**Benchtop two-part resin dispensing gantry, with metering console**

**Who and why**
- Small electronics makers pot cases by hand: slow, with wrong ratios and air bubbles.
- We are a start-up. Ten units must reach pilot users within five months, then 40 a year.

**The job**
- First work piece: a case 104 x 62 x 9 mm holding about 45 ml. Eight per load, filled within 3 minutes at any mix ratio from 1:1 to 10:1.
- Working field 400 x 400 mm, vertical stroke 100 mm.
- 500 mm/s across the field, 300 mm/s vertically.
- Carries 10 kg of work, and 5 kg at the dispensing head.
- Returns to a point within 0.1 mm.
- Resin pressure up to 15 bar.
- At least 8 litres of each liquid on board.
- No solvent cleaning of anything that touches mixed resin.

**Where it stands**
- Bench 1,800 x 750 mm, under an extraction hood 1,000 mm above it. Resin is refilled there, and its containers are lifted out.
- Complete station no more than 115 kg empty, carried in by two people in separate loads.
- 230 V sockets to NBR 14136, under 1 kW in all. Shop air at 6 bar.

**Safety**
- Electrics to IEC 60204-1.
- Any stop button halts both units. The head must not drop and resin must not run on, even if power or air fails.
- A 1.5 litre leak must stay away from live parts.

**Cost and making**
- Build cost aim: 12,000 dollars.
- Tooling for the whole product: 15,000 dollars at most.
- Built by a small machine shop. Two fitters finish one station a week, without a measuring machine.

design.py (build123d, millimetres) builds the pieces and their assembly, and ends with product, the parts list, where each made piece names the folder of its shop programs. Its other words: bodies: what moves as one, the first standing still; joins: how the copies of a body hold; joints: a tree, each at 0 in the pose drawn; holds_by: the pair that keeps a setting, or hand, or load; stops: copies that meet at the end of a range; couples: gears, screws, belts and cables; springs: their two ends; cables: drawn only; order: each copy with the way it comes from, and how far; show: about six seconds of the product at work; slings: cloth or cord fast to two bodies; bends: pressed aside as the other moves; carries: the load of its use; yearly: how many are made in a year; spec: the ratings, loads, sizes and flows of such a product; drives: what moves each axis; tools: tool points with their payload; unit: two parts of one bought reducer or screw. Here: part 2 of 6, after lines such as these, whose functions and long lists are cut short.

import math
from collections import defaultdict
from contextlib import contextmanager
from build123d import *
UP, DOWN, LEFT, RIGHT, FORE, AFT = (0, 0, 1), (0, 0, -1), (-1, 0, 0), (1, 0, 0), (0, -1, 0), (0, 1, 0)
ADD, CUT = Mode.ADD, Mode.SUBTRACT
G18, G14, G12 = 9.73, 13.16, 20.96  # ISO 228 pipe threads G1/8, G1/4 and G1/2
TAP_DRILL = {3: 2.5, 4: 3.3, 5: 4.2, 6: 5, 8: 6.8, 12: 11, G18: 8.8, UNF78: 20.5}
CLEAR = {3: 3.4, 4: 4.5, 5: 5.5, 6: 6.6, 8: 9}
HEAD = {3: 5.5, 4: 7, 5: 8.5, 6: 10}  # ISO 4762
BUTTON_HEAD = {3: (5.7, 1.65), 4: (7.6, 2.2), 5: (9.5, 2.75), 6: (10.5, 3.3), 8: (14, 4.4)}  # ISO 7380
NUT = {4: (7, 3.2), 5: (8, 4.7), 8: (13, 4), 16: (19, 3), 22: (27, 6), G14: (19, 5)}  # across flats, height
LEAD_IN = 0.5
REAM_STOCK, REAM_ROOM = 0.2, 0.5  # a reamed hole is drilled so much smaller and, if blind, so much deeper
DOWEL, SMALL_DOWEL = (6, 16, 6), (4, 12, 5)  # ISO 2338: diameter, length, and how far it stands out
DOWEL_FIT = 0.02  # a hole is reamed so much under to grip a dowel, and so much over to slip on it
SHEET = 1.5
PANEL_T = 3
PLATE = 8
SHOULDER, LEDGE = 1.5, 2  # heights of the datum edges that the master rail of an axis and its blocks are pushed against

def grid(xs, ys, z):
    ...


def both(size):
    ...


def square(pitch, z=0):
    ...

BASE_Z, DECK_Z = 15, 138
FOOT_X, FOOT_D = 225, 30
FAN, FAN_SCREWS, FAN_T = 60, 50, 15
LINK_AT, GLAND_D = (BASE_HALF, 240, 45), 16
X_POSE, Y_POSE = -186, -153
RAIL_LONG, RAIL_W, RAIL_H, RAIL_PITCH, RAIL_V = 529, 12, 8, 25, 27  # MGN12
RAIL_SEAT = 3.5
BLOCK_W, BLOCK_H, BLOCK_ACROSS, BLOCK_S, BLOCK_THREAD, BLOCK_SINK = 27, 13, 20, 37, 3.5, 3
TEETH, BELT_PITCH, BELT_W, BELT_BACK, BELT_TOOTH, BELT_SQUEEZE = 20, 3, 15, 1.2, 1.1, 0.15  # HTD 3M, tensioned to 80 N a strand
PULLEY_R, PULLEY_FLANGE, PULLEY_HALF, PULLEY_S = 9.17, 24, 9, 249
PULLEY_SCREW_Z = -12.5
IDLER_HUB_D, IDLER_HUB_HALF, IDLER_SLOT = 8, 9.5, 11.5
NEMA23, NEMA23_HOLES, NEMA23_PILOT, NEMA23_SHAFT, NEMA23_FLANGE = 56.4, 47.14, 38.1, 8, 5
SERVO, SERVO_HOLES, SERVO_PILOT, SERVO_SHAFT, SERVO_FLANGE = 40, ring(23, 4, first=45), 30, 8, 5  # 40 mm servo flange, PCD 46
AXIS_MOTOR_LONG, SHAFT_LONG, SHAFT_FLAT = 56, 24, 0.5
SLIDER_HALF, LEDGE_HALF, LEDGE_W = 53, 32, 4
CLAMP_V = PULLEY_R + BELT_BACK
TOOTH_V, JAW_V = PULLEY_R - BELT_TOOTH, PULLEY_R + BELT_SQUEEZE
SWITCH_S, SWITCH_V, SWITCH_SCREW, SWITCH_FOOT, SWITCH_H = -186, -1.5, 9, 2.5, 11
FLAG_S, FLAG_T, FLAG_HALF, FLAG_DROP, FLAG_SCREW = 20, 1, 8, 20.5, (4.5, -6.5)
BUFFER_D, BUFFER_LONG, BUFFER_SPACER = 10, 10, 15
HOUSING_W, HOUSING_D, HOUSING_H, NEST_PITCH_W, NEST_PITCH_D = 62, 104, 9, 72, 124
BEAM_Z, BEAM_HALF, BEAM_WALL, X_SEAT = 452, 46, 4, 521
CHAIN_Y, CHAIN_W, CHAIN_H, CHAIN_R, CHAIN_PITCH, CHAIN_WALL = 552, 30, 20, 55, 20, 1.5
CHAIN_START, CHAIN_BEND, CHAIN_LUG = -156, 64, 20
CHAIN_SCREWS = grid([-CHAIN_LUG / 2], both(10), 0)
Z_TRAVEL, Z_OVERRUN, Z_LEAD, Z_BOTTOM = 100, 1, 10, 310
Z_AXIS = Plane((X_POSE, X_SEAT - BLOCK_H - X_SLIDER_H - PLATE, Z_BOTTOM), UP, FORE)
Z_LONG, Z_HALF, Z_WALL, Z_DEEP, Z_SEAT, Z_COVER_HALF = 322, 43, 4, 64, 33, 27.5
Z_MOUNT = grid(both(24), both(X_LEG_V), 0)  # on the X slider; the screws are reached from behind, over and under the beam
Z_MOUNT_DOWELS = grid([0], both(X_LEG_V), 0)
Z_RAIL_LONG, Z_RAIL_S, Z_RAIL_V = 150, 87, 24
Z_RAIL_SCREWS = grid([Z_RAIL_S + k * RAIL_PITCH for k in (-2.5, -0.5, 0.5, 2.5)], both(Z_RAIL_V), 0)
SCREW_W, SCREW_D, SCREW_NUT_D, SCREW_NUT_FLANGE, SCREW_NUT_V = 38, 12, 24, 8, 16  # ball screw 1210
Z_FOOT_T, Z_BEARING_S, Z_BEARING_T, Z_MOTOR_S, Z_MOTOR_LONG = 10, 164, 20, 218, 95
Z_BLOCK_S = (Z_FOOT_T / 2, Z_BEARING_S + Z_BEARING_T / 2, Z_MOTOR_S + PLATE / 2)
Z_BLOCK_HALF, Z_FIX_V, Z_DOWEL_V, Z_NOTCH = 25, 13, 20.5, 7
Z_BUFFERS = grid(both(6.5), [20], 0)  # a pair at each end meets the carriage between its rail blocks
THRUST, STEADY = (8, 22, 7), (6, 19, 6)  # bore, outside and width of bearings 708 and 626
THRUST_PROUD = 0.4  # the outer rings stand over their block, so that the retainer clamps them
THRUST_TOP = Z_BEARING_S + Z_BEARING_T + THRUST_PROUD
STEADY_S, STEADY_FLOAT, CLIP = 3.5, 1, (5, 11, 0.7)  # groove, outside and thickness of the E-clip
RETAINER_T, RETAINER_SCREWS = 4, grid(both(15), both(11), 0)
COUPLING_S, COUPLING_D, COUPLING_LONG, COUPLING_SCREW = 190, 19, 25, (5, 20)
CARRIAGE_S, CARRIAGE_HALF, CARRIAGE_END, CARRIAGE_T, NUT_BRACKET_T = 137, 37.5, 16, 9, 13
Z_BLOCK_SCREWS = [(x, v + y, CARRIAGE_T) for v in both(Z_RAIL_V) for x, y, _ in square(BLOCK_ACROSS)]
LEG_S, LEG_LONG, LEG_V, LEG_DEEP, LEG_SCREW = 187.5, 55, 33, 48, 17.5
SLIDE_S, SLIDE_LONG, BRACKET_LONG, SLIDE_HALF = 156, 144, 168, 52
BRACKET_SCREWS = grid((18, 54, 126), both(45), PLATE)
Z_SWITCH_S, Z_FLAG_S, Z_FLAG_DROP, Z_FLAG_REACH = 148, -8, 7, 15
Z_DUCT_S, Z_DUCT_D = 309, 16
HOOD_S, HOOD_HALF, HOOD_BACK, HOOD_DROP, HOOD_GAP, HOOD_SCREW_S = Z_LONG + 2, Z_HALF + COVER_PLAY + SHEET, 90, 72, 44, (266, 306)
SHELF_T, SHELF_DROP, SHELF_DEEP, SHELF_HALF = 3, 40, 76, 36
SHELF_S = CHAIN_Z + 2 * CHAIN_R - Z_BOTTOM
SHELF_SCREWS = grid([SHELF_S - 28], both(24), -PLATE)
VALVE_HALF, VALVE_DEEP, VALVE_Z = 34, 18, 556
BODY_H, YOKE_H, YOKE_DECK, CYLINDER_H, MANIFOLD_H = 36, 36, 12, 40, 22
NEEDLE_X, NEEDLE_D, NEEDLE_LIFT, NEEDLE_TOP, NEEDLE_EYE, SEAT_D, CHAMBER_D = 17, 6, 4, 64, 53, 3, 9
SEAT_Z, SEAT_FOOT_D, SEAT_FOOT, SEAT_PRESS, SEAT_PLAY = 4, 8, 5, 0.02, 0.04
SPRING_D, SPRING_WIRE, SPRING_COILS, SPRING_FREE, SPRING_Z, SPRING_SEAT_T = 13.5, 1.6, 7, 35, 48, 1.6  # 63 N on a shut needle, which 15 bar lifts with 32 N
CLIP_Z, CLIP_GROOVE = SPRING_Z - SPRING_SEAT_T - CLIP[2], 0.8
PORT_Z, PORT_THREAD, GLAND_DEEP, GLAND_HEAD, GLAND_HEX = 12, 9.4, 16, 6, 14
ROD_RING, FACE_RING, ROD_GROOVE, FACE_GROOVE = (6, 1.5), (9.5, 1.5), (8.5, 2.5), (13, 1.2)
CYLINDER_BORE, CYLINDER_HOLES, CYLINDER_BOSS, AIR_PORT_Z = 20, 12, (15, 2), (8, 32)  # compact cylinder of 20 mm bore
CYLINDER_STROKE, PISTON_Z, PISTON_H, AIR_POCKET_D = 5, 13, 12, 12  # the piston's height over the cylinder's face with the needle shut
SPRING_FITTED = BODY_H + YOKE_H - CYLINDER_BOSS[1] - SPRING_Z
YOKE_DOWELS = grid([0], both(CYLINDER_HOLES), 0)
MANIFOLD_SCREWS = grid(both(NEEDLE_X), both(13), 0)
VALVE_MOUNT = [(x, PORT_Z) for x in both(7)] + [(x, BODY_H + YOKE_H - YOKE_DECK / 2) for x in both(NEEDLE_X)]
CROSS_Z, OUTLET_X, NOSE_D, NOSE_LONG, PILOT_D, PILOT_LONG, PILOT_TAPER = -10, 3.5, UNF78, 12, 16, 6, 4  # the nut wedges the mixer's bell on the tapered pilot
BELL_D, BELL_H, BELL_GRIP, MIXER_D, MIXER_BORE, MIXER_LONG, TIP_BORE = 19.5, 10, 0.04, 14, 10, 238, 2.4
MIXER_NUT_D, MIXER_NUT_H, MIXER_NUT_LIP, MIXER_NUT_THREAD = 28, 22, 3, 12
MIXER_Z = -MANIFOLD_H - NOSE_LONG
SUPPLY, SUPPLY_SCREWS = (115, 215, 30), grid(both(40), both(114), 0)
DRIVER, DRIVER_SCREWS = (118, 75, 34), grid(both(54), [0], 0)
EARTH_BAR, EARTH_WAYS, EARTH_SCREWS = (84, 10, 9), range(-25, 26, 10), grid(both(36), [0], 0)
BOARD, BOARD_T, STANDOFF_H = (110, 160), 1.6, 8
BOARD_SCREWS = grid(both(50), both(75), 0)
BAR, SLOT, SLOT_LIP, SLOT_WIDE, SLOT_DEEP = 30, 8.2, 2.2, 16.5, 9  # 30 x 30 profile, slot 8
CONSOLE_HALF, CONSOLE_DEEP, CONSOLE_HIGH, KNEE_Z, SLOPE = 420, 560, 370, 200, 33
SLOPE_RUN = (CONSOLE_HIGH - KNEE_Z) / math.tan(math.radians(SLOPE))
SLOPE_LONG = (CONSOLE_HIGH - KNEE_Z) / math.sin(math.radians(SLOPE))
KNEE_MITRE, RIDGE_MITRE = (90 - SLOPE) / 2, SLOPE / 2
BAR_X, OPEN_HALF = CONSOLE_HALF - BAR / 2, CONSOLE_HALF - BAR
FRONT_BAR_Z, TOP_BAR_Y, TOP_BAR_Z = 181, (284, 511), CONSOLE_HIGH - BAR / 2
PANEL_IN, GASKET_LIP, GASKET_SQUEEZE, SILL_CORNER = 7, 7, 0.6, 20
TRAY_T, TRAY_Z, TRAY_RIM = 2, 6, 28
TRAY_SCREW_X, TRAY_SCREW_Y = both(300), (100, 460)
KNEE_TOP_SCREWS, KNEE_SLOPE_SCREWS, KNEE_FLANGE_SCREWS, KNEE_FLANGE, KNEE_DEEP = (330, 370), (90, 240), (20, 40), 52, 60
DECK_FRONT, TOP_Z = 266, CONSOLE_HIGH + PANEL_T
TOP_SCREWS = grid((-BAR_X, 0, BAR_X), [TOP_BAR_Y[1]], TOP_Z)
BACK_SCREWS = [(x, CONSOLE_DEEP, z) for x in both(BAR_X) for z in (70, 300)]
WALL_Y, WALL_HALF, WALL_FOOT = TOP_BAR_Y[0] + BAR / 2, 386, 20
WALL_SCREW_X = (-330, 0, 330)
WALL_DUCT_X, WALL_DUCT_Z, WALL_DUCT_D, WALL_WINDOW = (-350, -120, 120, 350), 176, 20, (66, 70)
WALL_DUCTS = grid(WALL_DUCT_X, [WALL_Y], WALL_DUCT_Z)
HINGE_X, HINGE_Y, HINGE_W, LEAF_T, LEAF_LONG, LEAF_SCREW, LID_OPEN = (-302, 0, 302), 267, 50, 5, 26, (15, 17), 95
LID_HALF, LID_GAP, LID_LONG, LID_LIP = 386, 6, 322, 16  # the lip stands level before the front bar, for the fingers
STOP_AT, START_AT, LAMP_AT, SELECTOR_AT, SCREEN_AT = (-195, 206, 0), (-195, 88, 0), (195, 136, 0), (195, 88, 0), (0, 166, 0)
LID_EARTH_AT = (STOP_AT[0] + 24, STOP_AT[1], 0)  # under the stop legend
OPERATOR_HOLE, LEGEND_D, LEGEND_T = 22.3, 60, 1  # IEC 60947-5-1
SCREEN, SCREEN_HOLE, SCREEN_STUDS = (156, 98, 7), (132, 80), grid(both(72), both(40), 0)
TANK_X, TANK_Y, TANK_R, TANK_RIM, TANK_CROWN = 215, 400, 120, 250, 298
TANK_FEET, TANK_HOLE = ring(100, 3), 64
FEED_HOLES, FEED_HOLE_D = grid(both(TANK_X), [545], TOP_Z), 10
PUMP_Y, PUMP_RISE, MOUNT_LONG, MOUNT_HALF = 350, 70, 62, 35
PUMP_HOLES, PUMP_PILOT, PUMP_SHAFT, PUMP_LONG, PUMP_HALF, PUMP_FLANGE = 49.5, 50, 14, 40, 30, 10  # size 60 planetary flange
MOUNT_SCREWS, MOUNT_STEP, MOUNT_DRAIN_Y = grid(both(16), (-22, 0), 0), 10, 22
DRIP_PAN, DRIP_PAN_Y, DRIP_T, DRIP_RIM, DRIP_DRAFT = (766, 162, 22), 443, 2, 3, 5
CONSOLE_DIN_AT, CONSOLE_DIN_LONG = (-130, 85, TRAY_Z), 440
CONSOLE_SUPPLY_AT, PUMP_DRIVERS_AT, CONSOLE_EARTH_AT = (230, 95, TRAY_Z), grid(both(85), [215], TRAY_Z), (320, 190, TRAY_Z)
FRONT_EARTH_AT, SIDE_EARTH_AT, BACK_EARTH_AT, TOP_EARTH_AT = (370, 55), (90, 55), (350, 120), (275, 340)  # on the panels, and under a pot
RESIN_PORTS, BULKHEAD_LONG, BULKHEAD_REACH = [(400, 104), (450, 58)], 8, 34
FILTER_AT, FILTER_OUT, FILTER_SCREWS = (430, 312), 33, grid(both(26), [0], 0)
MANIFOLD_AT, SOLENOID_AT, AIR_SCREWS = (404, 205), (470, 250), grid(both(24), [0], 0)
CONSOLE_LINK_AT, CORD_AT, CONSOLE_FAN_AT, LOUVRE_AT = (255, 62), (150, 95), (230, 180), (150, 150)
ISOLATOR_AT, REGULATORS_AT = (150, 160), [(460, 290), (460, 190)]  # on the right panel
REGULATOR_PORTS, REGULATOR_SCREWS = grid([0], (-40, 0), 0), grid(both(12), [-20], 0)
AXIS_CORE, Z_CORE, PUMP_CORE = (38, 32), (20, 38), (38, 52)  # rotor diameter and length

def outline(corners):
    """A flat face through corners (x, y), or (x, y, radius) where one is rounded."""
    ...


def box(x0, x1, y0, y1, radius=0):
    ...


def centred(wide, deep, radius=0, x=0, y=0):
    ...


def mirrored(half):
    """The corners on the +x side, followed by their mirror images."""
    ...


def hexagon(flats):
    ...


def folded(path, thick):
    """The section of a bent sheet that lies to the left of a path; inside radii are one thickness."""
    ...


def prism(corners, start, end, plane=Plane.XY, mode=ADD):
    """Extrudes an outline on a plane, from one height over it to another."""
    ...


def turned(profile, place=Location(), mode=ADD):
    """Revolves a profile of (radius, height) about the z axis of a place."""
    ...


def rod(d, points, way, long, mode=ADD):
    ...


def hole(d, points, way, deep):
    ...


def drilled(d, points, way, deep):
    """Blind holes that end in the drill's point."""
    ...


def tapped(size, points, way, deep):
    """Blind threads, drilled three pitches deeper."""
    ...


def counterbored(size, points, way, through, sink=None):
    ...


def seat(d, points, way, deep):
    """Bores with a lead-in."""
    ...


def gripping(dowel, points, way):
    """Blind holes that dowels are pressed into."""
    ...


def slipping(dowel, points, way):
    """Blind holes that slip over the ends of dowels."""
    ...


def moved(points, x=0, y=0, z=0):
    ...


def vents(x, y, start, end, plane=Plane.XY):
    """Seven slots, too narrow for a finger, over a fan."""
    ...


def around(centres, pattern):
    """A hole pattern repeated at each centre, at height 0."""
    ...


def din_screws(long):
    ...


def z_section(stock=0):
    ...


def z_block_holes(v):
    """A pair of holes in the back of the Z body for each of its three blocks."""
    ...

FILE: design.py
def make_z_body():
    with BuildPart() as body:
        prism(z_section(), 0, Z_LONG, Plane.YZ)
        hole(3, Z_RAIL_SCREWS + grid([Z_SWITCH_S + s for s in both(SWITCH_SCREW)], [0], 0), DOWN, PLATE)
        hole(5, [(BEAM_Z - Z_BOTTOM + s, v, 0) for v, s, _ in Z_MOUNT], DOWN, PLATE)
        seat(DOWEL[0] + DOWEL_FIT, [(BEAM_Z - Z_BOTTOM + s, v, -PLATE) for v, s, _ in Z_MOUNT_DOWELS], UP, PLATE)
        counterbored(4, z_block_holes(Z_FIX_V), UP, PLATE)
        seat(SMALL_DOWEL[0] - DOWEL_FIT, z_block_holes(Z_DOWEL_V), UP, PLATE)
        hole(4, SHELF_SCREWS, UP, PLATE)
        hole(Z_DUCT_D, [(Z_DUCT_S, 0, 0)], DOWN, PLATE)
        for side in both(1):
            tapped(3, grid(HOOD_SCREW_S, [side * Z_HALF], -PLATE / 2), (0, -side, 0), 8)
    return body.part


def z_block(front, thick, back=None):
    """A block across the Z body, with the ball screw at its origin, and two screws and two dowels in its back; unless its back is given, it is notched for a cable."""
    back = back or [(Z_NOTCH / 2, SCREW_W - Z_NOTCH, 3), (Z_NOTCH / 2, SCREW_W), (Z_BLOCK_HALF, SCREW_W, 1.5)]
    prism(mirrored([*back, (back[-1][0], -front, 1.5)]), 0, thick)
    tapped(4, grid(both(Z_FIX_V), [SCREW_W], thick / 2), FORE, 10)
    slipping(SMALL_DOWEL, grid(both(Z_DOWEL_V), [SCREW_W], thick / 2), FORE)


def make_z_foot():
    """Closes the Z body, clear of the rail's shoulder, and holds the floating bearing."""
    clear = SCREW_W - SHOULDER - 1
    with BuildPart() as foot:
        z_block(Z_DEEP - SCREW_W, Z_FOOT_T, [(Z_RAIL_V + 2, SCREW_W), (Z_RAIL_V + 6, clear, 7), (Z_HALF - Z_WALL - 0.5, clear, 1.5)])
        seat(STEADY[1], [(0, 0, Z_FOOT_T)], DOWN, Z_FOOT_T - STEADY_S + STEADY_FLOAT)
        hole(14, [(0, 0, 0)], UP, Z_FOOT_T)
        hole(4, Z_BUFFERS, UP, Z_FOOT_T)
        tapped(3, [(0, SCREW_W - Z_DEEP, Z_FOOT_T / 2)], AFT, 8)
    return foot.part


def make_bearing_block():
    """Holds the pair of angular-contact bearings."""
    with BuildPart() as block:
        z_block(16, Z_BEARING_T)
        seat(THRUST[1], [(0, 0, Z_BEARING_T)], DOWN, 2 * THRUST[2] - THRUST_PROUD)
        hole(18, [(0, 0, 0)], UP, Z_BEARING_T)
        tapped(3, moved(RETAINER_SCREWS, z=Z_BEARING_T), DOWN, 7)
        tapped(4, Z_BUFFERS, UP, 8)
    return block.part


def make_bearing_retainer():
    """Clamps the outer rings; its screws get 0.5 N m."""
    with BuildPart() as retainer:
        prism(centred(42, 34, 2), 0, RETAINER_T)
        hole(18, [(0, 0, 0)], UP, RETAINER_T)
        hole(CLEAR[3], RETAINER_SCREWS, UP, RETAINER_T)
    return retainer.part


def make_z_motor_plate():
    """Carries the servo motor over the coupling."""
    with BuildPart() as plate:
        z_block(Z_DEEP - SCREW_W, PLATE)
        seat(SERVO_PILOT + 0.05, [(0, 0, PLATE)], DOWN, PLATE)
        hole(4, SERVO_HOLES, UP, PLATE)
        tapped(3, [(0, SCREW_W - Z_DEEP, PLATE / 2)], AFT, 6.5)
    return plate.part


def leg_screws(z):
    return grid([LEG_S + s for s in both(LEG_SCREW)], both(LEG_V), z)


def make_z_carriage():
    """Lies on the two rail blocks, with its ledge against the master block; its arms rise past the bearing block."""
    top, inner, edge = LEG_S + LEG_LONG / 2 - CARRIAGE_S, LEG_V - 4.5, Z_RAIL_V - BLOCK_W / 2
    half = [(-CARRIAGE_END, CARRIAGE_HALF, 2), (top, CARRIAGE_HALF, 1), (top, inner, 1), (CARRIAGE_END, inner, 7)]
    with BuildPart() as carriage:
        prism(half + [(s, -v, r) for s, v, r in reversed(half)], 0, CARRIAGE_T)
        prism(box(3 - CARRIAGE_END, CARRIAGE_END - 3, edge - LEDGE_W, edge), -LEDGE, 0)
        hole(CLEAR[3], Z_BLOCK_SCREWS, DOWN, CARRIAGE_T)
        counterbored(4, grid([0], both(SCREW_NUT_V), 0), UP, CARRIAGE_T)
        seat(SMALL_DOWEL[0] - DOWEL_FIT, grid([0], both(Z_RAIL_V), CARRIAGE_T), DOWN, CARRIAGE_T)
        hole(4, moved(leg_screws(0), -CARRIAGE_S), UP, CARRIAGE_T)
        hole(3, grid([Z_FLAG_S + s for s in both(FLAG_SCREW[0])], [FLAG_SCREW[1]], 0), UP, CARRIAGE_T)
    return carriage.part


def make_nut_bracket():
    """Joins the ball nut to the carriage."""
    back = SCREW_W - BLOCK_H - CARRIAGE_T
    with BuildPart() as bracket:
        prism(centred(2 * Z_RAIL_V + 8, 2 * back, 1.5), 0, NUT_BRACKET_T)
        seat(SCREW_NUT_D + 0.1, [(0, 0, NUT_BRACKET_T)], DOWN, NUT_BRACKET_T)
        hole(4, grid(both(SCREW_NUT_V), [0], 0), UP, NUT_BRACKET_T)
        tapped(4, grid(both(SCREW_NUT_V), [back], NUT_BRACKET_T / 2), FORE, 8)
        slipping(SMALL_DOWEL, grid(both(Z_RAIL_V), [back], NUT_BRACKET_T / 2), FORE)
    return bracket.part


def make_z_leg():
    """Reaches through the slot beside the Z cover."""
    with BuildPart() as leg:
        prism(centred(LEG_LONG, PLATE), 0, LEG_DEEP)
        drilled(CLEAR[4], grid(both(LEG_SCREW), [0], 0), UP, LEG_DEEP)
    return leg.part


def make_z_slide():
    with BuildPart() as slide:
        prism(box(0, SLIDE_LONG, -SLIDE_HALF, SLIDE_HALF, 2), 0, PLATE)
        counterbored(4, moved(leg_screws(PLATE), -SLIDE_S), DOWN, PLATE)
        hole(5, BRACKET_SCREWS, DOWN, PLATE)
    return slide.part


def valve_mount_screws():
    return [(VALVE_Z + z - Z_BOTTOM - SLIDE_S, x, 0) for x, z in VALVE_MOUNT]


def make_head_bracket():
    with BuildPart() as bracket:
        prism(box(0, BRACKET_LONG, -SLIDE_HALF, SLIDE_HALF, 2), 0, PLATE)
        counterbored(5, BRACKET_SCREWS, DOWN, PLATE)
        counterbored(5, valve_mount_screws(), UP, PLATE)
    return bracket.part


def z_cover_screws():
    return grid(Z_BLOCK_S[::2], [0], PANEL_T)


def make_z_cover():
    with BuildPart() as cover:
        prism(box(0, Z_LONG - 0.5, -Z_COVER_HALF, Z_COVER_HALF, 2), 0, PANEL_T)
        hole(CLEAR[3], z_cover_screws(), DOWN, PANEL_T)
    return cover.part


def make_hood():
    """Covers the Z motor and the end of the cable chain, which enters on the right; its origin lies over the rail seat."""
    half, front, low = HOOD_HALF, -Z_DEEP - PANEL_T, -HOOD_DROP
    with BuildPart() as hood:
        prism(folded([(half, low), (half, SHEET), (-half, SHEET), (-half, low)], SHEET), -HOOD_BACK + 2 * SHEET, -front, Plane.XZ)
        prism(folded([(HOOD_BACK, low), (HOOD_BACK, SHEET), (HOOD_GAP, SHEET)], SHEET), -Z_HALF + 2 * SHEET, Z_HALF - 2 * SHEET, Plane.YZ)
        prism(box(Z_HALF - 2 * SHEET, half, HOOD_GAP, HOOD_BACK), low, SHEET, mode=CUT)
        hole(CLEAR[3], [(-half, PLATE / 2, s - HOOD_S) for s in HOOD_SCREW_S], RIGHT, 2 * half)
    return hood.part


def shelf_chain_screws():
    return moved(CHAIN_SCREWS, CHAIN_START - X_POSE, CHAIN_Y - Z_AXIS.origin.Y - PLATE)


def make_chain_shelf():
    """Carries the moving end of the cable chain."""
    with BuildPart() as shelf:
        prism(folded([(SHELF_DEEP, 0), (0, 0), (0, -SHELF_DROP)], SHELF_T), -SHELF_HALF, SHELF_HALF, Plane.YZ)
        hole(CLEAR[4], [(v, 0, s - SHELF_S) for s, v, _ in SHELF_SCREWS], AFT, SHELF_T)
        hole(3, shelf_chain_screws(), DOWN, SHELF_T)
    return shelf.part


# ================================================================ valve
def needles(z):
    return grid(both(NEEDLE_X), [0], z)


def tie_screws(offset, z):
    """The outer (1) or inner (-1) screws of the two cylinders."""
    return grid(both(NEEDLE_X + offset * CYLINDER_HOLES), both(CYLINDER_HOLES), z)


def make_valve_body():
    """One chamber for each liquid, with a G1/8 port (ISO 1179-1) at its side, a gland above it, and a reamed mouth for the pilot of its seat."""
    with BuildPart() as body:
        prism(centred(2 * VALVE_HALF, 2 * VALVE_DEEP, 2), 0, BODY_H)
        hole(NEEDLE_D + 0.1, needles(0), UP, BODY_H)
        hole(CHAMBER_D - REAM_STOCK, needles(0), UP, PORT_Z + 3)
        seat(CHAMBER_D, needles(FACE_GROOVE[1]), UP, SEAT_Z)
        hole(FACE_GROOVE[0], needles(0), UP, FACE_GROOVE[1])
        seat(ROD_GROOVE[0], needles(BODY_H - GLAND_DEEP), DOWN, ROD_GROOVE[1])
        hole(TAP_DRILL[12], needles(BODY_H), DOWN, GLAND_DEEP)
        hole(12, needles(BODY_H), DOWN, GLAND_DEEP - 1.7)
        for side in both(1):
            port, inward = [(side * VALVE_HALF, 0, PORT_Z)], (-side, 0, 0)
            hole(G18, port, inward, PORT_THREAD)
            hole(TAP_DRILL[G18], port, inward, 11)
            hole(5.5, port, inward, VALVE_HALF - NEEDLE_X)
        tapped(4, tie_screws(1, BODY_H), DOWN, 10)
        gripping(SMALL_DOWEL, moved(YOKE_DOWELS, z=BODY_H), DOWN)
        tapped(4, MANIFOLD_SCREWS, UP, 9)
        tapped(5, [(x, VALVE_DEEP, z) for x, z in VALVE_MOUNT[:2]], FORE, 9)
    return body.part


def make_yoke():
    """Centres the cylinders by their bosses and holds them clear of the glands, so that a leak shows in its windows."""
    with BuildPart() as yoke:
        prism(centred(2 * VALVE_HALF, 2 * VALVE_DEEP), 0, YOKE_H)
        for x in both(NEEDLE_X):
            prism(box(x - 8.5, x + 8.5, -YOKE_H, YOKE_H - YOKE_DECK, 6.5), -VALVE_DEEP, VALVE_DEEP, Plane.XZ, CUT)
        seat(CYLINDER_BOSS[0] + DOWEL_FIT, needles(YOKE_H), DOWN, YOKE_DECK + 4)
        slipping(SMALL_DOWEL, YOKE_DOWELS, UP)
        hole(CLEAR[4], tie_screws(1, YOKE_H), DOWN, YOKE_H)
        tapped(4, tie_screws(-1, YOKE_H), DOWN, 11)
        hole(5, [(x, VALVE_DEEP, z - BODY_H) for x, z in VALVE_MOUNT[2:]], FORE, VALVE_DEEP)
    return yoke.part


def pilot_radius(z):
    return PILOT_D / 2 - (MIXER_Z - z) * math.tan(math.radians(PILOT_TAPER))


def nose_profile():
    """The 7/8-14 thread for the mixer nut, behind the tapered pilot that seals in the mixer's bell."""
    tip, thread = MIXER_Z - PILOT_LONG, NOSE_D / 2
    end = pilot_radius(tip + LEAD_IN)
    return [(0, tip), (end - LEAD_IN, tip), (end, tip + LEAD_IN), (PILOT_D / 2, MIXER_Z), (thread - 1.2, MIXER_Z), (thread, MIXER_Z + 1.2),
            (thread, -MANIFOLD_H - 3), (thread - 1.2, -MANIFOLD_H - 3), (thread - 1.2, -MANIFOLD_H), (0, -MANIFOLD_H)]


def make_manifold():
    """Carries the two seats, whose pilots centre it under the body, and keeps the liquids apart as far as the mixer."""
    tip = MIXER_Z - PILOT_LONG
    with BuildPart() as manifold:
        prism(centred(2 * VALVE_HALF, 2 * VALVE_DEEP, 2), -MANIFOLD_H, 0)
        turned(nose_profile())
        hole(SEAT_D, needles(0), DOWN, -CROSS_Z)
        hole(SEAT_FOOT_D - REAM_STOCK, needles(0), DOWN, SEAT_FOOT + 2 * REAM_ROOM)
        seat(SEAT_FOOT_D, needles(0), DOWN, SEAT_FOOT + REAM_ROOM)
        hole(3.2, grid(both(OUTLET_X), [0], tip), UP, CROSS_Z - tip)
        for side in both(1):
            drilled(TAP_DRILL[5], [(side * VALVE_HALF, 0, CROSS_Z)], (-side, 0, 0), VALVE_HALF - OUTLET_X + 1.5)
            hole(5, [(side * VALVE_HALF, 0, CROSS_Z)], (-side, 0, 0), 8)
        counterbored(4, moved(MANIFOLD_SCREWS, z=-MANIFOLD_H), UP, MANIFOLD_H)
    return manifold.part


def seat_profile():
    foot, pilot, edge = (SEAT_FOOT_D + SEAT_PRESS) / 2, (CHAMBER_D - SEAT_PLAY) / 2, 0.4
    return [(SEAT_D / 2, -SEAT_FOOT), (foot - edge, -SEAT_FOOT), (foot, edge - SEAT_FOOT), (foot, 0), (pilot, 0), (pilot, SEAT_Z - edge), (pilot - edge, SEAT_Z), (SEAT_D / 2, SEAT_Z)]


def make_needle_seat():
    """Hardened, and ground in one chucking; it is pressed into the manifold and pilots in its chamber."""
    with BuildPart() as insert:
        turned(seat_profile())
    return insert.part


def needle_profile():
    """A 90 degree point that meets the edge of the seat, and an M4 stud for the piston rod."""
    shank, point = NEEDLE_D / 2, SEAT_D / 2
    return [(0, SEAT_Z - 1), (point - 1, SEAT_Z - 1), (shank, SEAT_Z + shank - point), (shank, NEEDLE_TOP - 0.8), (shank - 0.3, NEEDLE_TOP), (1.5, NEEDLE_TOP), (1.5, NEEDLE_TOP + 1.6),
            (2, NEEDLE_TOP + 1.6), (2, NEEDLE_TOP + 6.5), (1.5, NEEDLE_TOP + 7), (0, NEEDLE_TOP + 7)]


def make_needle():
    with BuildPart() as needle:
        turned(needle_profile())
        turned(box(CLIP[0] / 2, NEEDLE_D, CLIP_Z, CLIP_Z + CLIP_GROOVE), mode=CUT)
        hole(2, [(0, -NEEDLE_D / 2, NEEDLE_EYE)], AFT, NEEDLE_D)  # for the pin that screws it into the piston rod
    return needle.part


def spring_seat_profile():
    bore, spigot, flange = NEEDLE_D / 2 + 0.05, SPRING_D / 2 - SPRING_WIRE - 0.15, SPRING_D / 2 + 0.25
    return [(bore, -SPRING_SEAT_T), (flange, -SPRING_SEAT_T), (flange, 0), (spigot, 0), (spigot, 2), (bore, 2)]


def make_spring_seat():
    """Lies on the needle's E-clip, and centres the closing spring."""
    with BuildPart() as washer:
        turned(spring_seat_profile())
    return washer.part


def make_closing_spring():
    """Shuts its needle without air; it stands between the cylinder's boss and the spring seat."""
    return make_ring(SPRING_D - 2 * SPRING_WIRE, SPRING_D, SPRING_FITTED)


def gland_profile():
    """An M12 x 1 thread between a relief and the plain end that closes the seal's groove."""
    return [(0, 0.1 - GLAND_DEEP), (5.3, 0.1 - GLAND_DEEP), (5.3, 2.8 - GLAND_DEEP), (6, 3.5 - GLAND_DEEP), (6, -2), (5.2, -2), (5.2, 0), (0, 0)]


def make_gland():
    with BuildPart() as gland:
        prism(hexagon(GLAND_HEX), 0, GLAND_HEAD)
        turned(gland_profile())
        hole(NEEDLE_D + 0.1, [(0, 0, GLAND_HEAD)], DOWN, GLAND_HEAD + GLAND_DEEP)
    return gland.part


def mixer_nut_profile():
    outer = MIXER_NUT_D / 2
    return [(0, 0), (outer - 1.5, 0), (outer, 1.5), (outer, MIXER_NUT_H - LEAD_IN), (outer - LEAD_IN, MIXER_NUT_H), (0, MIXER_NUT_H)]


def make_mixer_nut():
    """Knurled, and tightened by hand."""
    top = [(0, 0, MIXER_NUT_H)]
    with BuildPart() as nut:
        turned(mixer_nut_profile())
        hole(MIXER_D + 0.5, top, DOWN, MIXER_NUT_H)
        hole(TAP_DRILL[NOSE_D], top, DOWN, MIXER_NUT_H - MIXER_NUT_LIP)
        hole(NOSE_D, top, DOWN, MIXER_NUT_THREAD)
    return nut.part


def make_motion_board():
    """The bare board."""
    with BuildPart() as board:
        prism(centred(*BOARD), 0, BOARD_T)
        hole(3.2, BOARD_SCREWS, UP, BOARD_T)
    return board.part


# ================================================================ console frame
def bar_section():
    """The 30 x 30 profile with four slots."""
    face, lip, floor = BAR / 2, BAR / 2 - SLOT_LIP, BAR / 2 - SLOT_DEEP
    half = [(SLOT / 2, face, 0), (SLOT / 2, lip, 0), (SLOT_WIDE / 2, lip, 0), (SLOT_WIDE / 2, 9.7, 0), (4.5, floor, 0)]
    side, corners = [(face, face, 2), *mirrored(half)], []
    for _ in range(4):
        corners += side
        side = [(-y, x, r) for x, y, r in side]
    return corners


def mitred(start, end, first, last):
    """Trims a length along x whose +z face runs from start to end; the mitres shorten its -z face."""
    for x, angle, way in ((start, first, 1), (end, last, -1)):
        if angle:
            lean = way * math.tan(math.radians(angle))
            prism([(x - lean, BAR / 2 + 1), (x + lean * (BAR + 1), -BAR / 2 - 1), (x - way * BAR, -BAR / 2 - 1), (x - way * BAR, BAR / 2 + 1)], -BAR, BAR, Plane.XZ, CUT)


def bar(long, first=0, last=0, threads=(), screws=()):
    """A length of profile along x: its mitres, its M8 threads (at x), and its counterbores (x, way in)."""
    with BuildPart() as length:
        prism(bar_section(), 0, long, Plane.YZ)
        hole(TAP_DRILL[8], [(0, 0, 0)], RIGHT, long)
        mitred(0, long, first, last)
        for x in threads:
            hole(8, [(x, 0, 0)], LEFT if x else RIGHT, 22)
        for x, way in screws:
            counterbored(8, [Vector(x, 0, 0) - Vector(way) * BAR / 2], way, BAR)
    return length.part


def make_sill():
    return bar(2 * CONSOLE_HALF, screws=[(BAR / 2, UP), (2 * CONSOLE_HALF - BAR / 2, UP)])


def make_side_sill():
    return bar(CONSOLE_DEEP - 2 * BAR)


def make_cross_bar():
    return bar(2 * OPEN_HALF, threads=(0, 2 * OPEN_HALF))


def front_post(way):
    return bar(KNEE_Z - BAR, last=KNEE_MITRE, threads=[0], screws=[(FRONT_BAR_Z - BAR, way)])


def make_left_post():
    return front_post(FORE)


def make_right_post():
    return front_post(AFT)


def make_rear_post():
    return bar(CONSOLE_HIGH - 2 * BAR, threads=(0, CONSOLE_HIGH - 2 * BAR))


def make_slope_bar():
    return bar(SLOPE_LONG, KNEE_MITRE, RIDGE_MITRE)


def top_bar(way):
    long = CONSOLE_DEEP - SLOPE_RUN
    return bar(long, RIDGE_MITRE, screws=[*[(y - SLOPE_RUN, way) for y in TOP_BAR_Y], (long - BAR / 2, DOWN)])


def make_left_top_bar():
    return top_bar(FORE)


def make_right_top_bar():
    return top_bar(AFT)


def on_slope(along, below):
    """(y, z) of a point along the slope from the knee, and below its top face."""
    cos, sin = math.cos(math.radians(SLOPE)), math.sin(math.radians(SLOPE))
    return along * cos + below * sin, KNEE_Z + along * sin - below * cos


def knee_screws():
    return [(y, TOP_BAR_Z) for y in KNEE_TOP_SCREWS] + [on_slope(along, BAR / 2) for along in KNEE_SLOPE_SCREWS]


def knee_plate(side):
    """Ties front bar, slope bar and top bar together from inside; its outer face lies at x = 0."""
    low, high, bend, inner = FRONT_BAR_Z - BAR / 2, FRONT_BAR_Z + BAR / 2, BAR + 2 * PANEL_T, -side * PANEL_T
    behind_top, under_top, end, top = TOP_BAR_Y[0] + BAR / 2 + 8, CONSOLE_HIGH - BAR - 2, KNEE_TOP_SCREWS[1] + BAR / 2, CONSOLE_HIGH - 4
    flange = [(-side * KNEE_FLANGE, BAR), (0, BAR), (0, bend + 1)]
    with BuildPart() as plate:
        prism([(bend, low), (KNEE_DEEP, low, 10), (TOP_BAR_Y[0], top - KNEE_DEEP, 10), (end, top - KNEE_DEEP, 3), (end, top, 3), (behind_top, top, 2), (behind_top, under_top, 2),
               (255, under_top, 2), (*on_slope(262, 6), 2), (*on_slope(50, 6), 2), (bend + 4, high), (bend, high)], 0, inner, Plane.YZ)
        prism(folded(flange[::side], PANEL_T), low, high)
        hole(CLEAR[5], [(0, y, z) for y, z in knee_screws()], (-side, 0, 0), PANEL_T)
        hole(CLEAR[5], grid([-side * x for x in KNEE_FLANGE_SCREWS], [BAR], FRONT_BAR_Z), AFT, PANEL_T)
    return plate.part


def make_left_knee_plate():
    return knee_plate(-1)


def make_right_knee_plate():
    return knee_plate(1)


def front_opening(grow):
    """The opening between the front bars, grown on all sides."""
    return box(-OPEN_HALF - grow, OPEN_HALF + grow, BAR - grow, FRONT_BAR_Z - BAR / 2 + grow)


def side_opening(grow):
    """The opening in a side of the frame as (y, z), grown on all sides; the lower corners clear the sills."""
    inset, back = BAR - grow, CONSOLE_DEEP - BAR + grow
    knee, ridge = KNEE_Z - inset * math.tan(math.radians(KNEE_MITRE)), SLOPE_RUN + inset * math.tan(math.radians(RIDGE_MITRE))
    sill = [(inset, inset + SILL_CORNER), (inset + SILL_CORNER, inset), (back - SILL_CORNER, inset), (back, inset + SILL_CORNER)] if grow > 0 else [(inset, inset), (back, inset)]
    return sill + [(back, CONSOLE_HIGH - inset), (ridge, CONSOLE_HIGH - inset), (inset, knee)]


def make_front_panel():
    with BuildPart() as panel:
        prism(front_opening(PANEL_IN), -PANEL_T / 2, PANEL_T / 2)
        panel_holes(4, [FRONT_EARTH_AT])
    return panel.part


def panel_holes(d, points):
    hole(d, [(y, z, -PANEL_T / 2) for y, z, *_ in points], UP, PANEL_T)


def make_left_panel():
    """The resin, air and link lines leave the console here."""
    with BuildPart() as panel:
        prism(side_opening(PANEL_IN), -PANEL_T / 2, PANEL_T / 2)
        panel_holes(13.5, RESIN_PORTS)
        panel_holes(4, [SIDE_EARTH_AT])
        panel_holes(GLAND_D + 0.5, [CONSOLE_LINK_AT, MANIFOLD_AT])
        panel_holes(12, moved(grid(both(8), [0], 0), *SOLENOID_AT))
        panel_holes(CLEAR[4], moved(FILTER_SCREWS, *FILTER_AT) + moved(AIR_SCREWS, *MANIFOLD_AT) + moved(AIR_SCREWS, *SOLENOID_AT))
        vents(*LOUVRE_AT, -PANEL_T, PANEL_T)
    return panel.part


def make_right_panel():
    """Carries the mains cord, the isolator, the fan and the air units of the pots."""
    with BuildPart() as panel:
        prism(side_opening(PANEL_IN), -PANEL_T / 2, PANEL_T / 2)
        panel_holes(GLAND_D + 0.5, [CORD_AT])
        panel_holes(OPERATOR_HOLE, [ISOLATOR_AT])
        for point in REGULATORS_AT:
            panel_holes(12, moved(REGULATOR_PORTS, *point))
            panel_holes(CLEAR[4], moved(REGULATOR_SCREWS, *point))
        panel_holes(4, [SIDE_EARTH_AT])
        panel_holes(CLEAR[4], moved(square(FAN_SCREWS), *CONSOLE_FAN_AT))
        vents(*CONSOLE_FAN_AT, -PANEL_T, PANEL_T)
    return panel.part


def make_back_panel():
    """Comes off to reach the pumps and the pots' cocks, strainers and screws; it carries nothing but its earth stud."""
    with BuildPart() as panel:
        prism(box(-CONSOLE_HALF + 4, CONSOLE_HALF - 4, 8, CONSOLE_HIGH - 1, 3), 0, PANEL_T)
        hole(CLEAR[5], [(x, z, 0) for x, _, z in BACK_SCREWS], UP, PANEL_T)
        hole(4, [(*BACK_EARTH_AT, 0)], UP, PANEL_T)
    return panel.part


def pump_centres():
    return grid(both(TANK_X), [PUMP_Y], TRAY_Z)


def turned_screws(pattern):
    return [(y, x, z) for x, y, z in pattern]


def wall_foot_screws():
    return grid(WALL_SCREW_X, [WALL_Y - WALL_FOOT + 8], 0)


def tray_clinch_nuts():
    return (around(PUMP_DRIVERS_AT, DRIVER_SCREWS) + around([CONSOLE_SUPPLY_AT], turned_screws(SUPPLY_SCREWS)) + around([CONSOLE_DIN_AT], din_screws(CONSOLE_DIN_LONG)) +
            around([CONSOLE_EARTH_AT], EARTH_SCREWS) + wall_foot_screws())

def make_tray():
    """The floor; its four rims tie the sills together."""
    low, back, relief = TRAY_Z - TRAY_T, CONSOLE_DEEP - BAR, 3 * TRAY_T
    with BuildPart() as tray:
        prism(folded([(BAR, TRAY_RIM), (BAR, low), (back, low), (back, TRAY_RIM)], TRAY_T), relief - OPEN_HALF, OPEN_HALF - relief, Plane.YZ)
        prism(folded([(-OPEN_HALF, TRAY_RIM), (-OPEN_HALF, low), (OPEN_HALF, low), (OPEN_HALF, TRAY_RIM)], TRAY_T), relief - back, -BAR - relief, Plane.XZ)
        hole(CLEAR[6], grid(TRAY_SCREW_X, [0], BAR / 2), AFT, CONSOLE_DEEP)
        hole(CLEAR[6], grid([-CONSOLE_HALF], TRAY_SCREW_Y, BAR / 2), RIGHT, 2 * CONSOLE_HALF)
        hole(CLEAR[5], around(pump_centres(), MOUNT_SCREWS), UP, TRAY_Z)
        hole(5.4, tray_clinch_nuts(), UP, TRAY_Z)  # self-clinching nuts M4
    return tray.part


def make_partition():
    """Parts the wet bay from the electrics; its foot and ends are bedded in sealant up to the tray's rim."""
    with BuildPart() as wall:
        prism(folded([(WALL_Y - WALL_FOOT, TRAY_Z), (WALL_Y + SHEET, TRAY_Z), (WALL_Y + SHEET, CONSOLE_HIGH - 4)], SHEET), -WALL_HALF, WALL_HALF, Plane.YZ)
        for x in both(TANK_X):
            prism(centred(*WALL_WINDOW, 5, x, TRAY_Z + PUMP_RISE + 2), -CONSOLE_DEEP, 0, Plane.XZ, CUT)
        hole(CLEAR[4], wall_foot_screws(), UP, TRAY_Z + SHEET)
        hole(CLEAR[5], grid(WALL_SCREW_X[::2], [WALL_Y], TOP_BAR_Z), AFT, SHEET)
        hole(WALL_DUCT_D, WALL_DUCTS, AFT, SHEET)
    return wall.part


def hinge_screws(y):
    return grid([x + side for x in HINGE_X for side in both(LEAF_SCREW[0])], [y], 0)


def make_console_top():
    """A pot lifts out of it with cock and strainer on; the bare seats of its screws bond each pot."""
    tanks = grid(both(TANK_X), [TANK_Y], 0)
    with BuildPart() as top:
        prism(box(-CONSOLE_HALF, CONSOLE_HALF, DECK_FRONT, CONSOLE_DEEP, 2), 0, PANEL_T)
        hole(CLEAR[5], moved(TOP_SCREWS, z=-TOP_Z) + hinge_screws(TOP_BAR_Y[0]), UP, PANEL_T)
        hole(CLEAR[6], around(tanks, TANK_FEET), UP, PANEL_T)
        hole(TANK_HOLE, tanks, UP, PANEL_T)
        hole(FEED_HOLE_D, moved(FEED_HOLES, z=-TOP_Z), UP, PANEL_T)
        hole(4, [(*TOP_EARTH_AT, 0)], UP, PANEL_T)
    return top.part


def lid_screws():
    return hinge_screws(LID_LONG + LID_GAP - LEAF_SCREW[1])


def make_lid():
    lip = (-LID_LIP * math.cos(math.radians(SLOPE)), LID_LIP * math.sin(math.radians(SLOPE)) - PANEL_T)
    with BuildPart() as lid:
        prism(folded([lip, (0, -PANEL_T), (LID_LONG, -PANEL_T)], PANEL_T), -LID_HALF, LID_HALF, Plane.YZ)
        fillet(lid.edges().filter_by(GeomType.LINE).sort_by(SortBy.LENGTH)[:4], 4)
        hole(4, [LID_EARTH_AT], DOWN, PANEL_T)
        hole(OPERATOR_HOLE, [STOP_AT, START_AT, LAMP_AT, SELECTOR_AT], DOWN, PANEL_T)
        prism(centred(SCREEN_HOLE[0] + 1, SCREEN_HOLE[1] + 1, 1, *SCREEN_AT[:2]), -PANEL_T, 0, mode=CUT)
        hole(CLEAR[4], moved(SCREEN_STUDS, *SCREEN_AT), DOWN, PANEL_T)
        hole(CLEAR[5], lid_screws(), DOWN, PANEL_T)
    return lid.part


def pan_hollow(grow=0):
    """The hollow of the drip pan, grown on all sides but its top."""
    (wide, deep, high), inset = DRIP_PAN, 2 * (DRIP_RIM + DRIP_T - grow)
    with BuildPart(mode=Mode.PRIVATE) as hollow:
        extrude(Plane.XY.offset(high) * outline(centred(wide - inset, deep - inset, 15 + grow)), high - DRIP_T + grow, dir=DOWN, taper=DRIP_DRAFT)
        fillet(hollow.edges().group_by(Axis.Z)[0], 5 + grow)
    return hollow.part


def make_drip_pan():
    """Lies across the wet bay, under the pumps' shaft seals and every resin fitting; set resin peels out of it."""
    wide, deep, high = DRIP_PAN
    with BuildPart() as pan:
        prism(centred(wide, deep), high - DRIP_T, high)
        add(pan_hollow(DRIP_T))
        add(pan_hollow(), mode=CUT)
    return pan.part


def make_pump_mount():
    """Lines the reducer up with the pump; its window opens on the coupling, and its bore drains into the pan under its step."""
    half, top, step_z = MOUNT_LONG / 2, PUMP_RISE + MOUNT_HALF, DRIP_PAN[2] + 2
    with BuildPart() as mount:
        prism(centred(2 * MOUNT_HALF, MOUNT_LONG), 0, top)
        prism(centred(26, 40, 7), top - 16, top, mode=CUT)
        prism(box(-MOUNT_HALF, MOUNT_HALF, MOUNT_STEP, half), 0, step_z, mode=CUT)
        hole(8, [(0, MOUNT_DRAIN_Y, step_z)], UP, PUMP_RISE - step_z)
        for side in both(1):
            seat(PUMP_PILOT + 0.05, [(0, side * half, PUMP_RISE)], (0, -side, 0), half)
        hole(CLEAR[5], [(x, half, PUMP_RISE + z) for x, z, _ in square(PUMP_HOLES)], FORE, MOUNT_LONG)
        tapped(5, MOUNT_SCREWS, UP, 10)
    return mount.part


# ================================================================ standard fasteners and seals
def shank(size, long):
    edge = min(0.12 * size, 0.6)
    return [(0, -long), (size / 2 - edge, -long), (size / 2, edge - long), (size / 2, 0)]


def make_cap_screw(size, long):
    with BuildPart() as screw:
        turned(shank(size, long) + [(HEAD[size] / 2, 0), (HEAD[size] / 2, 0.9 * size), (0.45 * HEAD[size], size), (0, size)])
        prism(hexagon({3: 2.5, 4: 3, 5: 4, 6: 5}[size]), 0.45 * size, size, mode=CUT)
    return screw.part


def make_button_screw(size, long):
    head, high = BUTTON_HEAD[size]
    with BuildPart() as screw:
        turned(shank(size, long) + [(head / 2, 0), (head / 2, 0.15 * high), (0.45 * head, 0.4 * high), (0.2 * head, high), (0, high)])
        prism(hexagon({3: 2, 4: 2.5, 5: 3, 6: 4, 8: 5}[size]), 0.4 * high, high, mode=CUT)
    return screw.part


def make_set_screw(size, long):
    with BuildPart() as screw:
        turned(shank(size, long) + [(0, 0)])
        prism(hexagon(size / 2), -2, 0, mode=CUT)
    return screw.part


def make_nut(size):
    flats, high = NUT[size]
    with BuildPart() as nut:
        prism(hexagon(flats), 0, high)
        hole(size, [(0, 0, 0)], UP, high)
    return nut.part


def make_nylon_nut():
    with BuildPart() as nut:
        prism(hexagon(NUT[5][0]), 0, NUT[5][1])
        turned([(0, NUT[5][1]), (3.75, NUT[5][1]), (3.2, 6.2), (0, 6.2)])
        hole(5, [(0, 0, 0)], UP, 6.2)
    return nut.part


def make_stud():
    """Self-clinching; it is pressed in before coating, so its flush head doesn't show, and its thread and seat are masked."""
    with BuildPart() as stud:
        turned([(0, 0), (2, 0), (2, 9.5), (1.55, 10), (0, 10)])
    return stud.part


def make_e_clip():
    groove, outside, thick = CLIP
    with BuildPart() as clip:
        turned(box(groove / 2, outside / 2, 0, thick))
        prism(box(0, outside, -2.05, 2.05), 0, thick, mode=CUT)
    return clip.part


def make_port_plug():
    """Seals on the ring that is bonded under its head."""
    with BuildPart() as plug:
        turned(shank(5, 6) + [(4.5, 0), (4.5, 1), (4, 1), (4, 3.5, 0.5), (0, 3.5)])
        prism(hexagon(2.5), 1, 3.5, mode=CUT)
    return plug.part


def make_ring(bore, outside, wide):
    """A washer, a bearing's ring, a standoff or a flat gasket."""
    with BuildPart() as band:
        turned(box(bore / 2, outside / 2, 0, wide))
    return band.part


def make_clinch_nut():
    with BuildPart() as nut:
        turned([(2, -0.9), (2.7, -0.9), (2.7, 0), (3.95, 0), (3.95, 2), (2, 2)])
    return nut.part


def make_dowel(d, long, _):
    edge = d / 10
    with BuildPart() as dowel:
        turned([(0, 0), (d / 2 - edge, 0), (d / 2, edge), (d / 2, long - edge), (d / 2 - edge, long), (0, long)])
    return dowel.part


def make_spacer(flats, long, size, inside):
    """A hexagon post with a stud below and a thread in its top."""
    with BuildPart() as post:
        prism(hexagon(flats), 0, long)
        turned(shank(size, 6) + [(0, 0)])
        hole(inside, [(0, 0, long)], DOWN, min(8, long - 0.8))
    return post.part


def make_o_ring(bore, cord):
    with BuildPart() as seal:
        Torus((bore + cord) / 2, cord / 2)
    return seal.part


def make_slot_nut():
    """Slides into slot 8, where its sprung ball holds it; z = 0 is the profile's face."""
    with BuildPart() as nut:
        prism(mirrored([(3.9, -0.5), (3.9, -SLOT_LIP), (7.5, -SLOT_LIP), (7.5, -5), (5.5, -7)]), -8, 8, Plane.YZ)
        turned([(0, -7), (1.5, -7), (1.5, -SLOT_DEEP, 1.2), (0, -SLOT_DEEP)], Pos(5.5, 0, 0))
        hole(5, [(0, 0, 0)], DOWN, SLOT_DEEP)
    return nut.part


def make_foot():
    high = BASE_Z - SHEET
    with BuildPart() as foot:
        turned([(3.3, 0), (FOOT_D / 2, 0), (FOOT_D / 2 - 2, high, 2), (6.5, high), (6.5, 5), (3.3, 5)])
    return foot.part


def make_grommet(d, wall):
    """A rubber sleeve for a hole of this diameter, with its collar at z = 0."""
    with BuildPart() as grommet:
        turned([(d / 2 - 1.2, 1.5), (d / 2 + 2, 1.5), (d / 2 + 2, 0), (d / 2, 0), (d / 2, -wall), (d / 2 + 0.4, -wall), (d / 2 - 0.4, -wall - 2), (d / 2 - 1.2, -wall - 2)])
    return grommet.part


def make_buffer(stud=True):
    with BuildPart() as buffer:
        turned([(0, 0), (BUFFER_D / 2, 0), (BUFFER_D / 2, BUFFER_LONG, 1.5), (0, BUFFER_LONG)])
        rod(4, [(0, 0, 0)], *((DOWN, 6, ADD) if stud else (UP, 5, CUT)))
    return buffer.part


# ================================================================ bought motion parts
def rail_section(play):
    side, top = RAIL_W / 2 + play, RAIL_H + play
    return mirrored([(side, 0), (side, 5 - play), (side - 1, 5.5 - play), (side - 1, 6 + play), (side, 6.5 + play), (side, top)])


def make_rail(long):
    """MGN12; every second hole takes a screw."""
    count = round(long / RAIL_PITCH)
    holes = grid([(k - (count - 1) / 2) * RAIL_PITCH for k in range(count)], [0], RAIL_H)
    with BuildPart() as rail:
        prism(rail_section(0), -long / 2, long / 2, Plane.YZ)
        hole(3.5, holes, DOWN, RAIL_H)
        hole(6, holes, DOWN, RAIL_H - RAIL_SEAT)
    return rail.part


def block_holes(kind):
    return grid(both(kind[1] / 2), both(BLOCK_ACROSS / 2), BLOCK_H)


def make_rail_block(kind):
    with BuildPart() as block:
        prism(box(-BLOCK_W / 2, BLOCK_W / 2, 3, BLOCK_H, 0.5), -kind[0] / 2, kind[0] / 2, Plane.YZ)
        prism(rail_section(0.04), -kind[0], kind[0], Plane.YZ, CUT)
        hole(3, block_holes(kind), DOWN, BLOCK_THREAD)
    return block.part


def stator(side, long, pilot, shaft, core):
    """The case of a motor, with its face at z = 0, its plug at -x and the room for its rotor."""
    half = side / 2
    prism(mirrored([(half - 3, -half), (half, 3 - half), (half, half - 3), (half - 3, half)]), -long, 0)
    rod(pilot, [(0, 0, 0)], UP, 1.6)
    prism(centred(6, 14, 1, -half - 3), 3 - long, 13 - long)
    hole(core[0] + 0.6, [(0, 0, -9)], DOWN, core[1] + 2)
    hole(shaft + 0.06, [(0, 0, 2)], DOWN, core[1] + 19)


def make_nema23(long, core):
    with BuildPart() as case:
        stator(NEMA23, long, NEMA23_PILOT, NEMA23_SHAFT, core)
        for x, y, _ in square(NEMA23):
            prism(centred(19, 19, 4, x, y), -long, -NEMA23_FLANGE, mode=CUT)
        hole(CLEAR[4], square(NEMA23_HOLES), DOWN, NEMA23_FLANGE)
    return case.part


def make_servo():
    """A servo motor with its brake and encoder on the rear end."""
    with BuildPart() as case:
        stator(SERVO, Z_MOTOR_LONG, SERVO_PILOT, SERVO_SHAFT, Z_CORE)
        for x, y, _ in square(SERVO):
            prism(centred(16, 16, 4, x, y), -Z_MOTOR_LONG, -SERVO_FLANGE, mode=CUT)
        hole(4.3, SERVO_HOLES, DOWN, SERVO_FLANGE)
    return case.part


def make_rotor(shaft, core):
    with BuildPart() as rotor:
        rod(shaft, [(0, 0, SHAFT_LONG)], DOWN, SHAFT_LONG + core[1] + 16)
        rod(core[0], [(0, 0, -10)], DOWN, core[1])
        prism(box(shaft / 2 - SHAFT_FLAT, shaft, -shaft, shaft), 3, SHAFT_LONG, mode=CUT)
    return rotor.part


def toothed_wheel():
    with BuildSketch() as teeth:
        Circle(PULLEY_R)
        with PolarLocations(PULLEY_R - 0.2, TEETH):
            Circle(1, mode=CUT)
    return teeth.sketch


def flanged_wheel():
    extrude(toothed_wheel(), PULLEY_HALF - 1, both=True)
    for side in both(1):
        rod(PULLEY_FLANGE, [(0, 0, side * PULLEY_HALF)], (0, 0, -side), 1)


def make_pulley():
    with BuildPart() as pulley:
        flanged_wheel()
        rod(18, [(0, 0, -PULLEY_HALF)], DOWN, 7)
        hole(NEMA23_SHAFT, [(0, 0, PULLEY_HALF)], DOWN, 3 * PULLEY_HALF)
        hole(4, [(0, 0, PULLEY_SCREW_Z)], RIGHT, PULLEY_R)
    return pulley.part


def make_idler():
    with BuildPart() as idler:
        flanged_wheel()
        hole(IDLER_HUB_D + 0.06, [(0, 0, PULLEY_HALF)], DOWN, 2 * PULLEY_HALF)
        hole(11.06, [(0, 0, 7.03)], DOWN, 14.06)
    return idler.part


def make_idler_hub():
    """The inner rings of the idler's two bearings."""
    with BuildPart() as hub:
        rod(IDLER_HUB_D, [(0, 0, -IDLER_HUB_HALF)], UP, 2 * IDLER_HUB_HALF)
        rod(11, [(0, 0, -7)], UP, 14)
        hole(5.05, [(0, 0, -IDLER_HUB_HALF)], UP, 2 * IDLER_HUB_HALF)
    return hub.part


def make_belt():
    """Closed round both pulleys, with teeth along its two strands."""
    count = int((PULLEY_S - 6) / BELT_PITCH)
    teeth = [(k * BELT_PITCH + s, v) for k in range(-count, count + 1) for s, v in ((-1, PULLEY_R), (-0.6, TOOTH_V), (0.6, TOOTH_V), (1, PULLEY_R))]
    strand = [(-PULLEY_S, PULLEY_R), *teeth, (PULLEY_S, PULLEY_R)]
    with BuildPart() as belt:
        with BuildSketch():
            SlotCenterToCenter(2 * PULLEY_S, 2 * CLAMP_V)
            add(outline(strand[::-1] + [(s, -v) for s, v in strand]), mode=CUT)
            with Locations(*[(s, 0) for s in both(PULLEY_S)]):
                Circle(PULLEY_R, mode=CUT)
        extrude(amount=BELT_W / 2, both=True)
    return belt.part


def make_home_switch():
    with BuildPart() as switch:
        prism(centred(26, 10, 2), 0, SWITCH_FOOT)
        prism(centred(8, 10), 0, SWITCH_H)
        prism(centred(10, 3), 5, SWITCH_H, mode=CUT)
        hole(3.2, grid(both(SWITCH_SCREW), [0], 0), UP, SWITCH_FOOT)
    return switch.part


def ball_screw_steps():
    """Heights of the floating bearing's shoulder, the thrust shoulder, the lock nut's thread, and the top."""
    return STEADY_S + STEADY[2], THRUST_TOP - 2 * THRUST[2], THRUST_TOP + 5, COUPLING_S + 10


def make_ball_screw():
    low, thrust, thread, top = ball_screw_steps()
    with BuildPart() as screw:
        turned([(0, 1.2), (STEADY[0] / 2, 1.2), (STEADY[0] / 2, low), (4.5, low), (4.5, low + 4), (SCREW_D / 2, low + 4), (SCREW_D / 2, thrust),
                (THRUST[0] / 2, thrust), (THRUST[0] / 2, thread), (3, thread), (3, top), (0, top)])
        turned(box(CLIP[0] / 2, STEADY[0], STEADY_S - CLIP[2] - 0.05, STEADY_S), mode=CUT)
        prism(box(-3, 3, -4, SHAFT_FLAT - 3), thread + 1, top, mode=CUT)
    return screw.part


def make_ball_nut():
    with BuildPart() as nut:
        prism(centred(41, 28, 10), 0, SCREW_NUT_FLANGE)
        rod(SCREW_NUT_D, [(0, 0, 0)], DOWN, 27)
        hole(SCREW_D + 0.06, [(0, 0, SCREW_NUT_FLANGE)], DOWN, 40)
        hole(CLEAR[4], grid(both(SCREW_NUT_V), [0], 0), UP, SCREW_NUT_FLANGE)
    return nut.part


def make_z_coupling():
    with BuildPart() as coupling:
        rod(COUPLING_D, [(0, 0, 0)], UP, COUPLING_LONG)
        hole(6, [(0, 0, 0)], UP, COUPLING_LONG)
        hole(SERVO_SHAFT, [(0, 0, 11)], UP, COUPLING_LONG)
        for z in (9.5, 12, 14.5):
            turned(box(6, COUPLING_D, z, z + 0.6), mode=CUT)
        hole(4, [(0, 0, z) for z in COUPLING_SCREW], FORE, COUPLING_D)
    return coupling.part


def chain_links():
    """The place of each link's middle, with x along the chain and z toward the inside of the bend."""
    run, middle = CHAIN_BEND - CHAIN_START, CHAIN_H / 2
    straight = [CHAIN_START + (k + 0.5) * CHAIN_PITCH for k in range(run // CHAIN_PITCH)]
    bend = [Pos(CHAIN_BEND, 0, middle + CHAIN_R) * Rot(0, -20 * (k + 0.5), 0) * Pos(0, 0, -CHAIN_R) for k in range(9)]
    return [Pos(x, 0, middle) for x in straight] + bend + [Pos(x, 0, middle + 2 * CHAIN_R) * Rot(0, 180, 0) for x in straight]


def make_cable_chain():
    """Side plates and cross bars of 31 links, and a lug at each end."""
    half, middle = CHAIN_W / 2, CHAIN_H / 2
    with BuildPart() as chain:
        with BuildSketch(Plane.XZ.offset(half), Plane.XZ.offset(CHAIN_WALL - half)):
            with Locations((CHAIN_START, middle + CHAIN_R)):
                SlotCenterToCenter(2 * (CHAIN_BEND - CHAIN_START), 2 * CHAIN_R + CHAIN_H)
                SlotCenterToCenter(2 * (CHAIN_BEND - CHAIN_START), 2 * CHAIN_R - CHAIN_H, mode=CUT)
                Rectangle(1000, 1000, align=(Align.MAX, Align.CENTER), mode=CUT)
        extrude(amount=-CHAIN_WALL)
        with Locations(*chain_links()):
            with Locations(*[(0, 0, z) for z in both(middle - 1.25)]):
                Box(12, CHAIN_W - 1, CHAIN_WALL)
            with Locations((CHAIN_PITCH / 2, 0, middle)):
                Box(1.5, CHAIN_W, CHAIN_H, mode=CUT)
            Cylinder(3, CHAIN_W, rotation=(90, 0, 0), mode=CUT)
        for z in (0, 2 * CHAIN_R):
            prism(box(CHAIN_START - CHAIN_LUG, CHAIN_START + 6, -half, half), z, z + CHAIN_WALL)
            hole(CLEAR[3], moved(CHAIN_SCREWS, CHAIN_START, z=z), UP, CHAIN_WALL)
    return chain.part


def make_housing():
    """The work: a potting case."""
    with BuildPart() as housing:
        prism(centred(HOUSING_D, HOUSING_W, 4), 0, HOUSING_H)
        prism(centred(HOUSING_D - 3, HOUSING_W - 3, 2.5), 1.5, HOUSING_H, mode=CUT)
    return housing.part


# ================================================================ bought valve, hose and air parts
def make_cylinder():
    """A compact cylinder; its ports lie at +x. The top of its stroke stops the open needle, and the rest is left over when the needle is on its seat."""
    half = NEEDLE_X - 0.1
    with BuildPart() as cylinder:
        prism(centred(2 * half, 2 * half, 4), 0, CYLINDER_H)
        for y in both(half):
            prism(centred(4, 5, 1, 0, y), 0, CYLINDER_H, mode=CUT)
        hole(CYLINDER_BORE, [(0, 0, PISTON_Z + PISTON_H + NEEDLE_LIFT)], DOWN, PISTON_H + CYLINDER_STROKE)
        hole(AIR_POCKET_D, [(0, 0, AIR_PORT_Z[0] - 2)], UP, AIR_PORT_Z[1] - AIR_PORT_Z[0] + 4)
        rod(CYLINDER_BOSS[0], [(0, 0, 0)], DOWN, CYLINDER_BOSS[1])
        hole(8.06, [(0, 0, AIR_PORT_Z[0])], DOWN, AIR_PORT_Z[0] + CYLINDER_BOSS[1])
        counterbored(4, square(2 * CYLINDER_HOLES, CYLINDER_H), DOWN, CYLINDER_H, 4.3)
        hole(5, [(half, 0, z) for z in AIR_PORT_Z], LEFT, 5)
        hole(2.5, [(0, 0, z) for z in AIR_PORT_Z], RIGHT, half)
    return cylinder.part
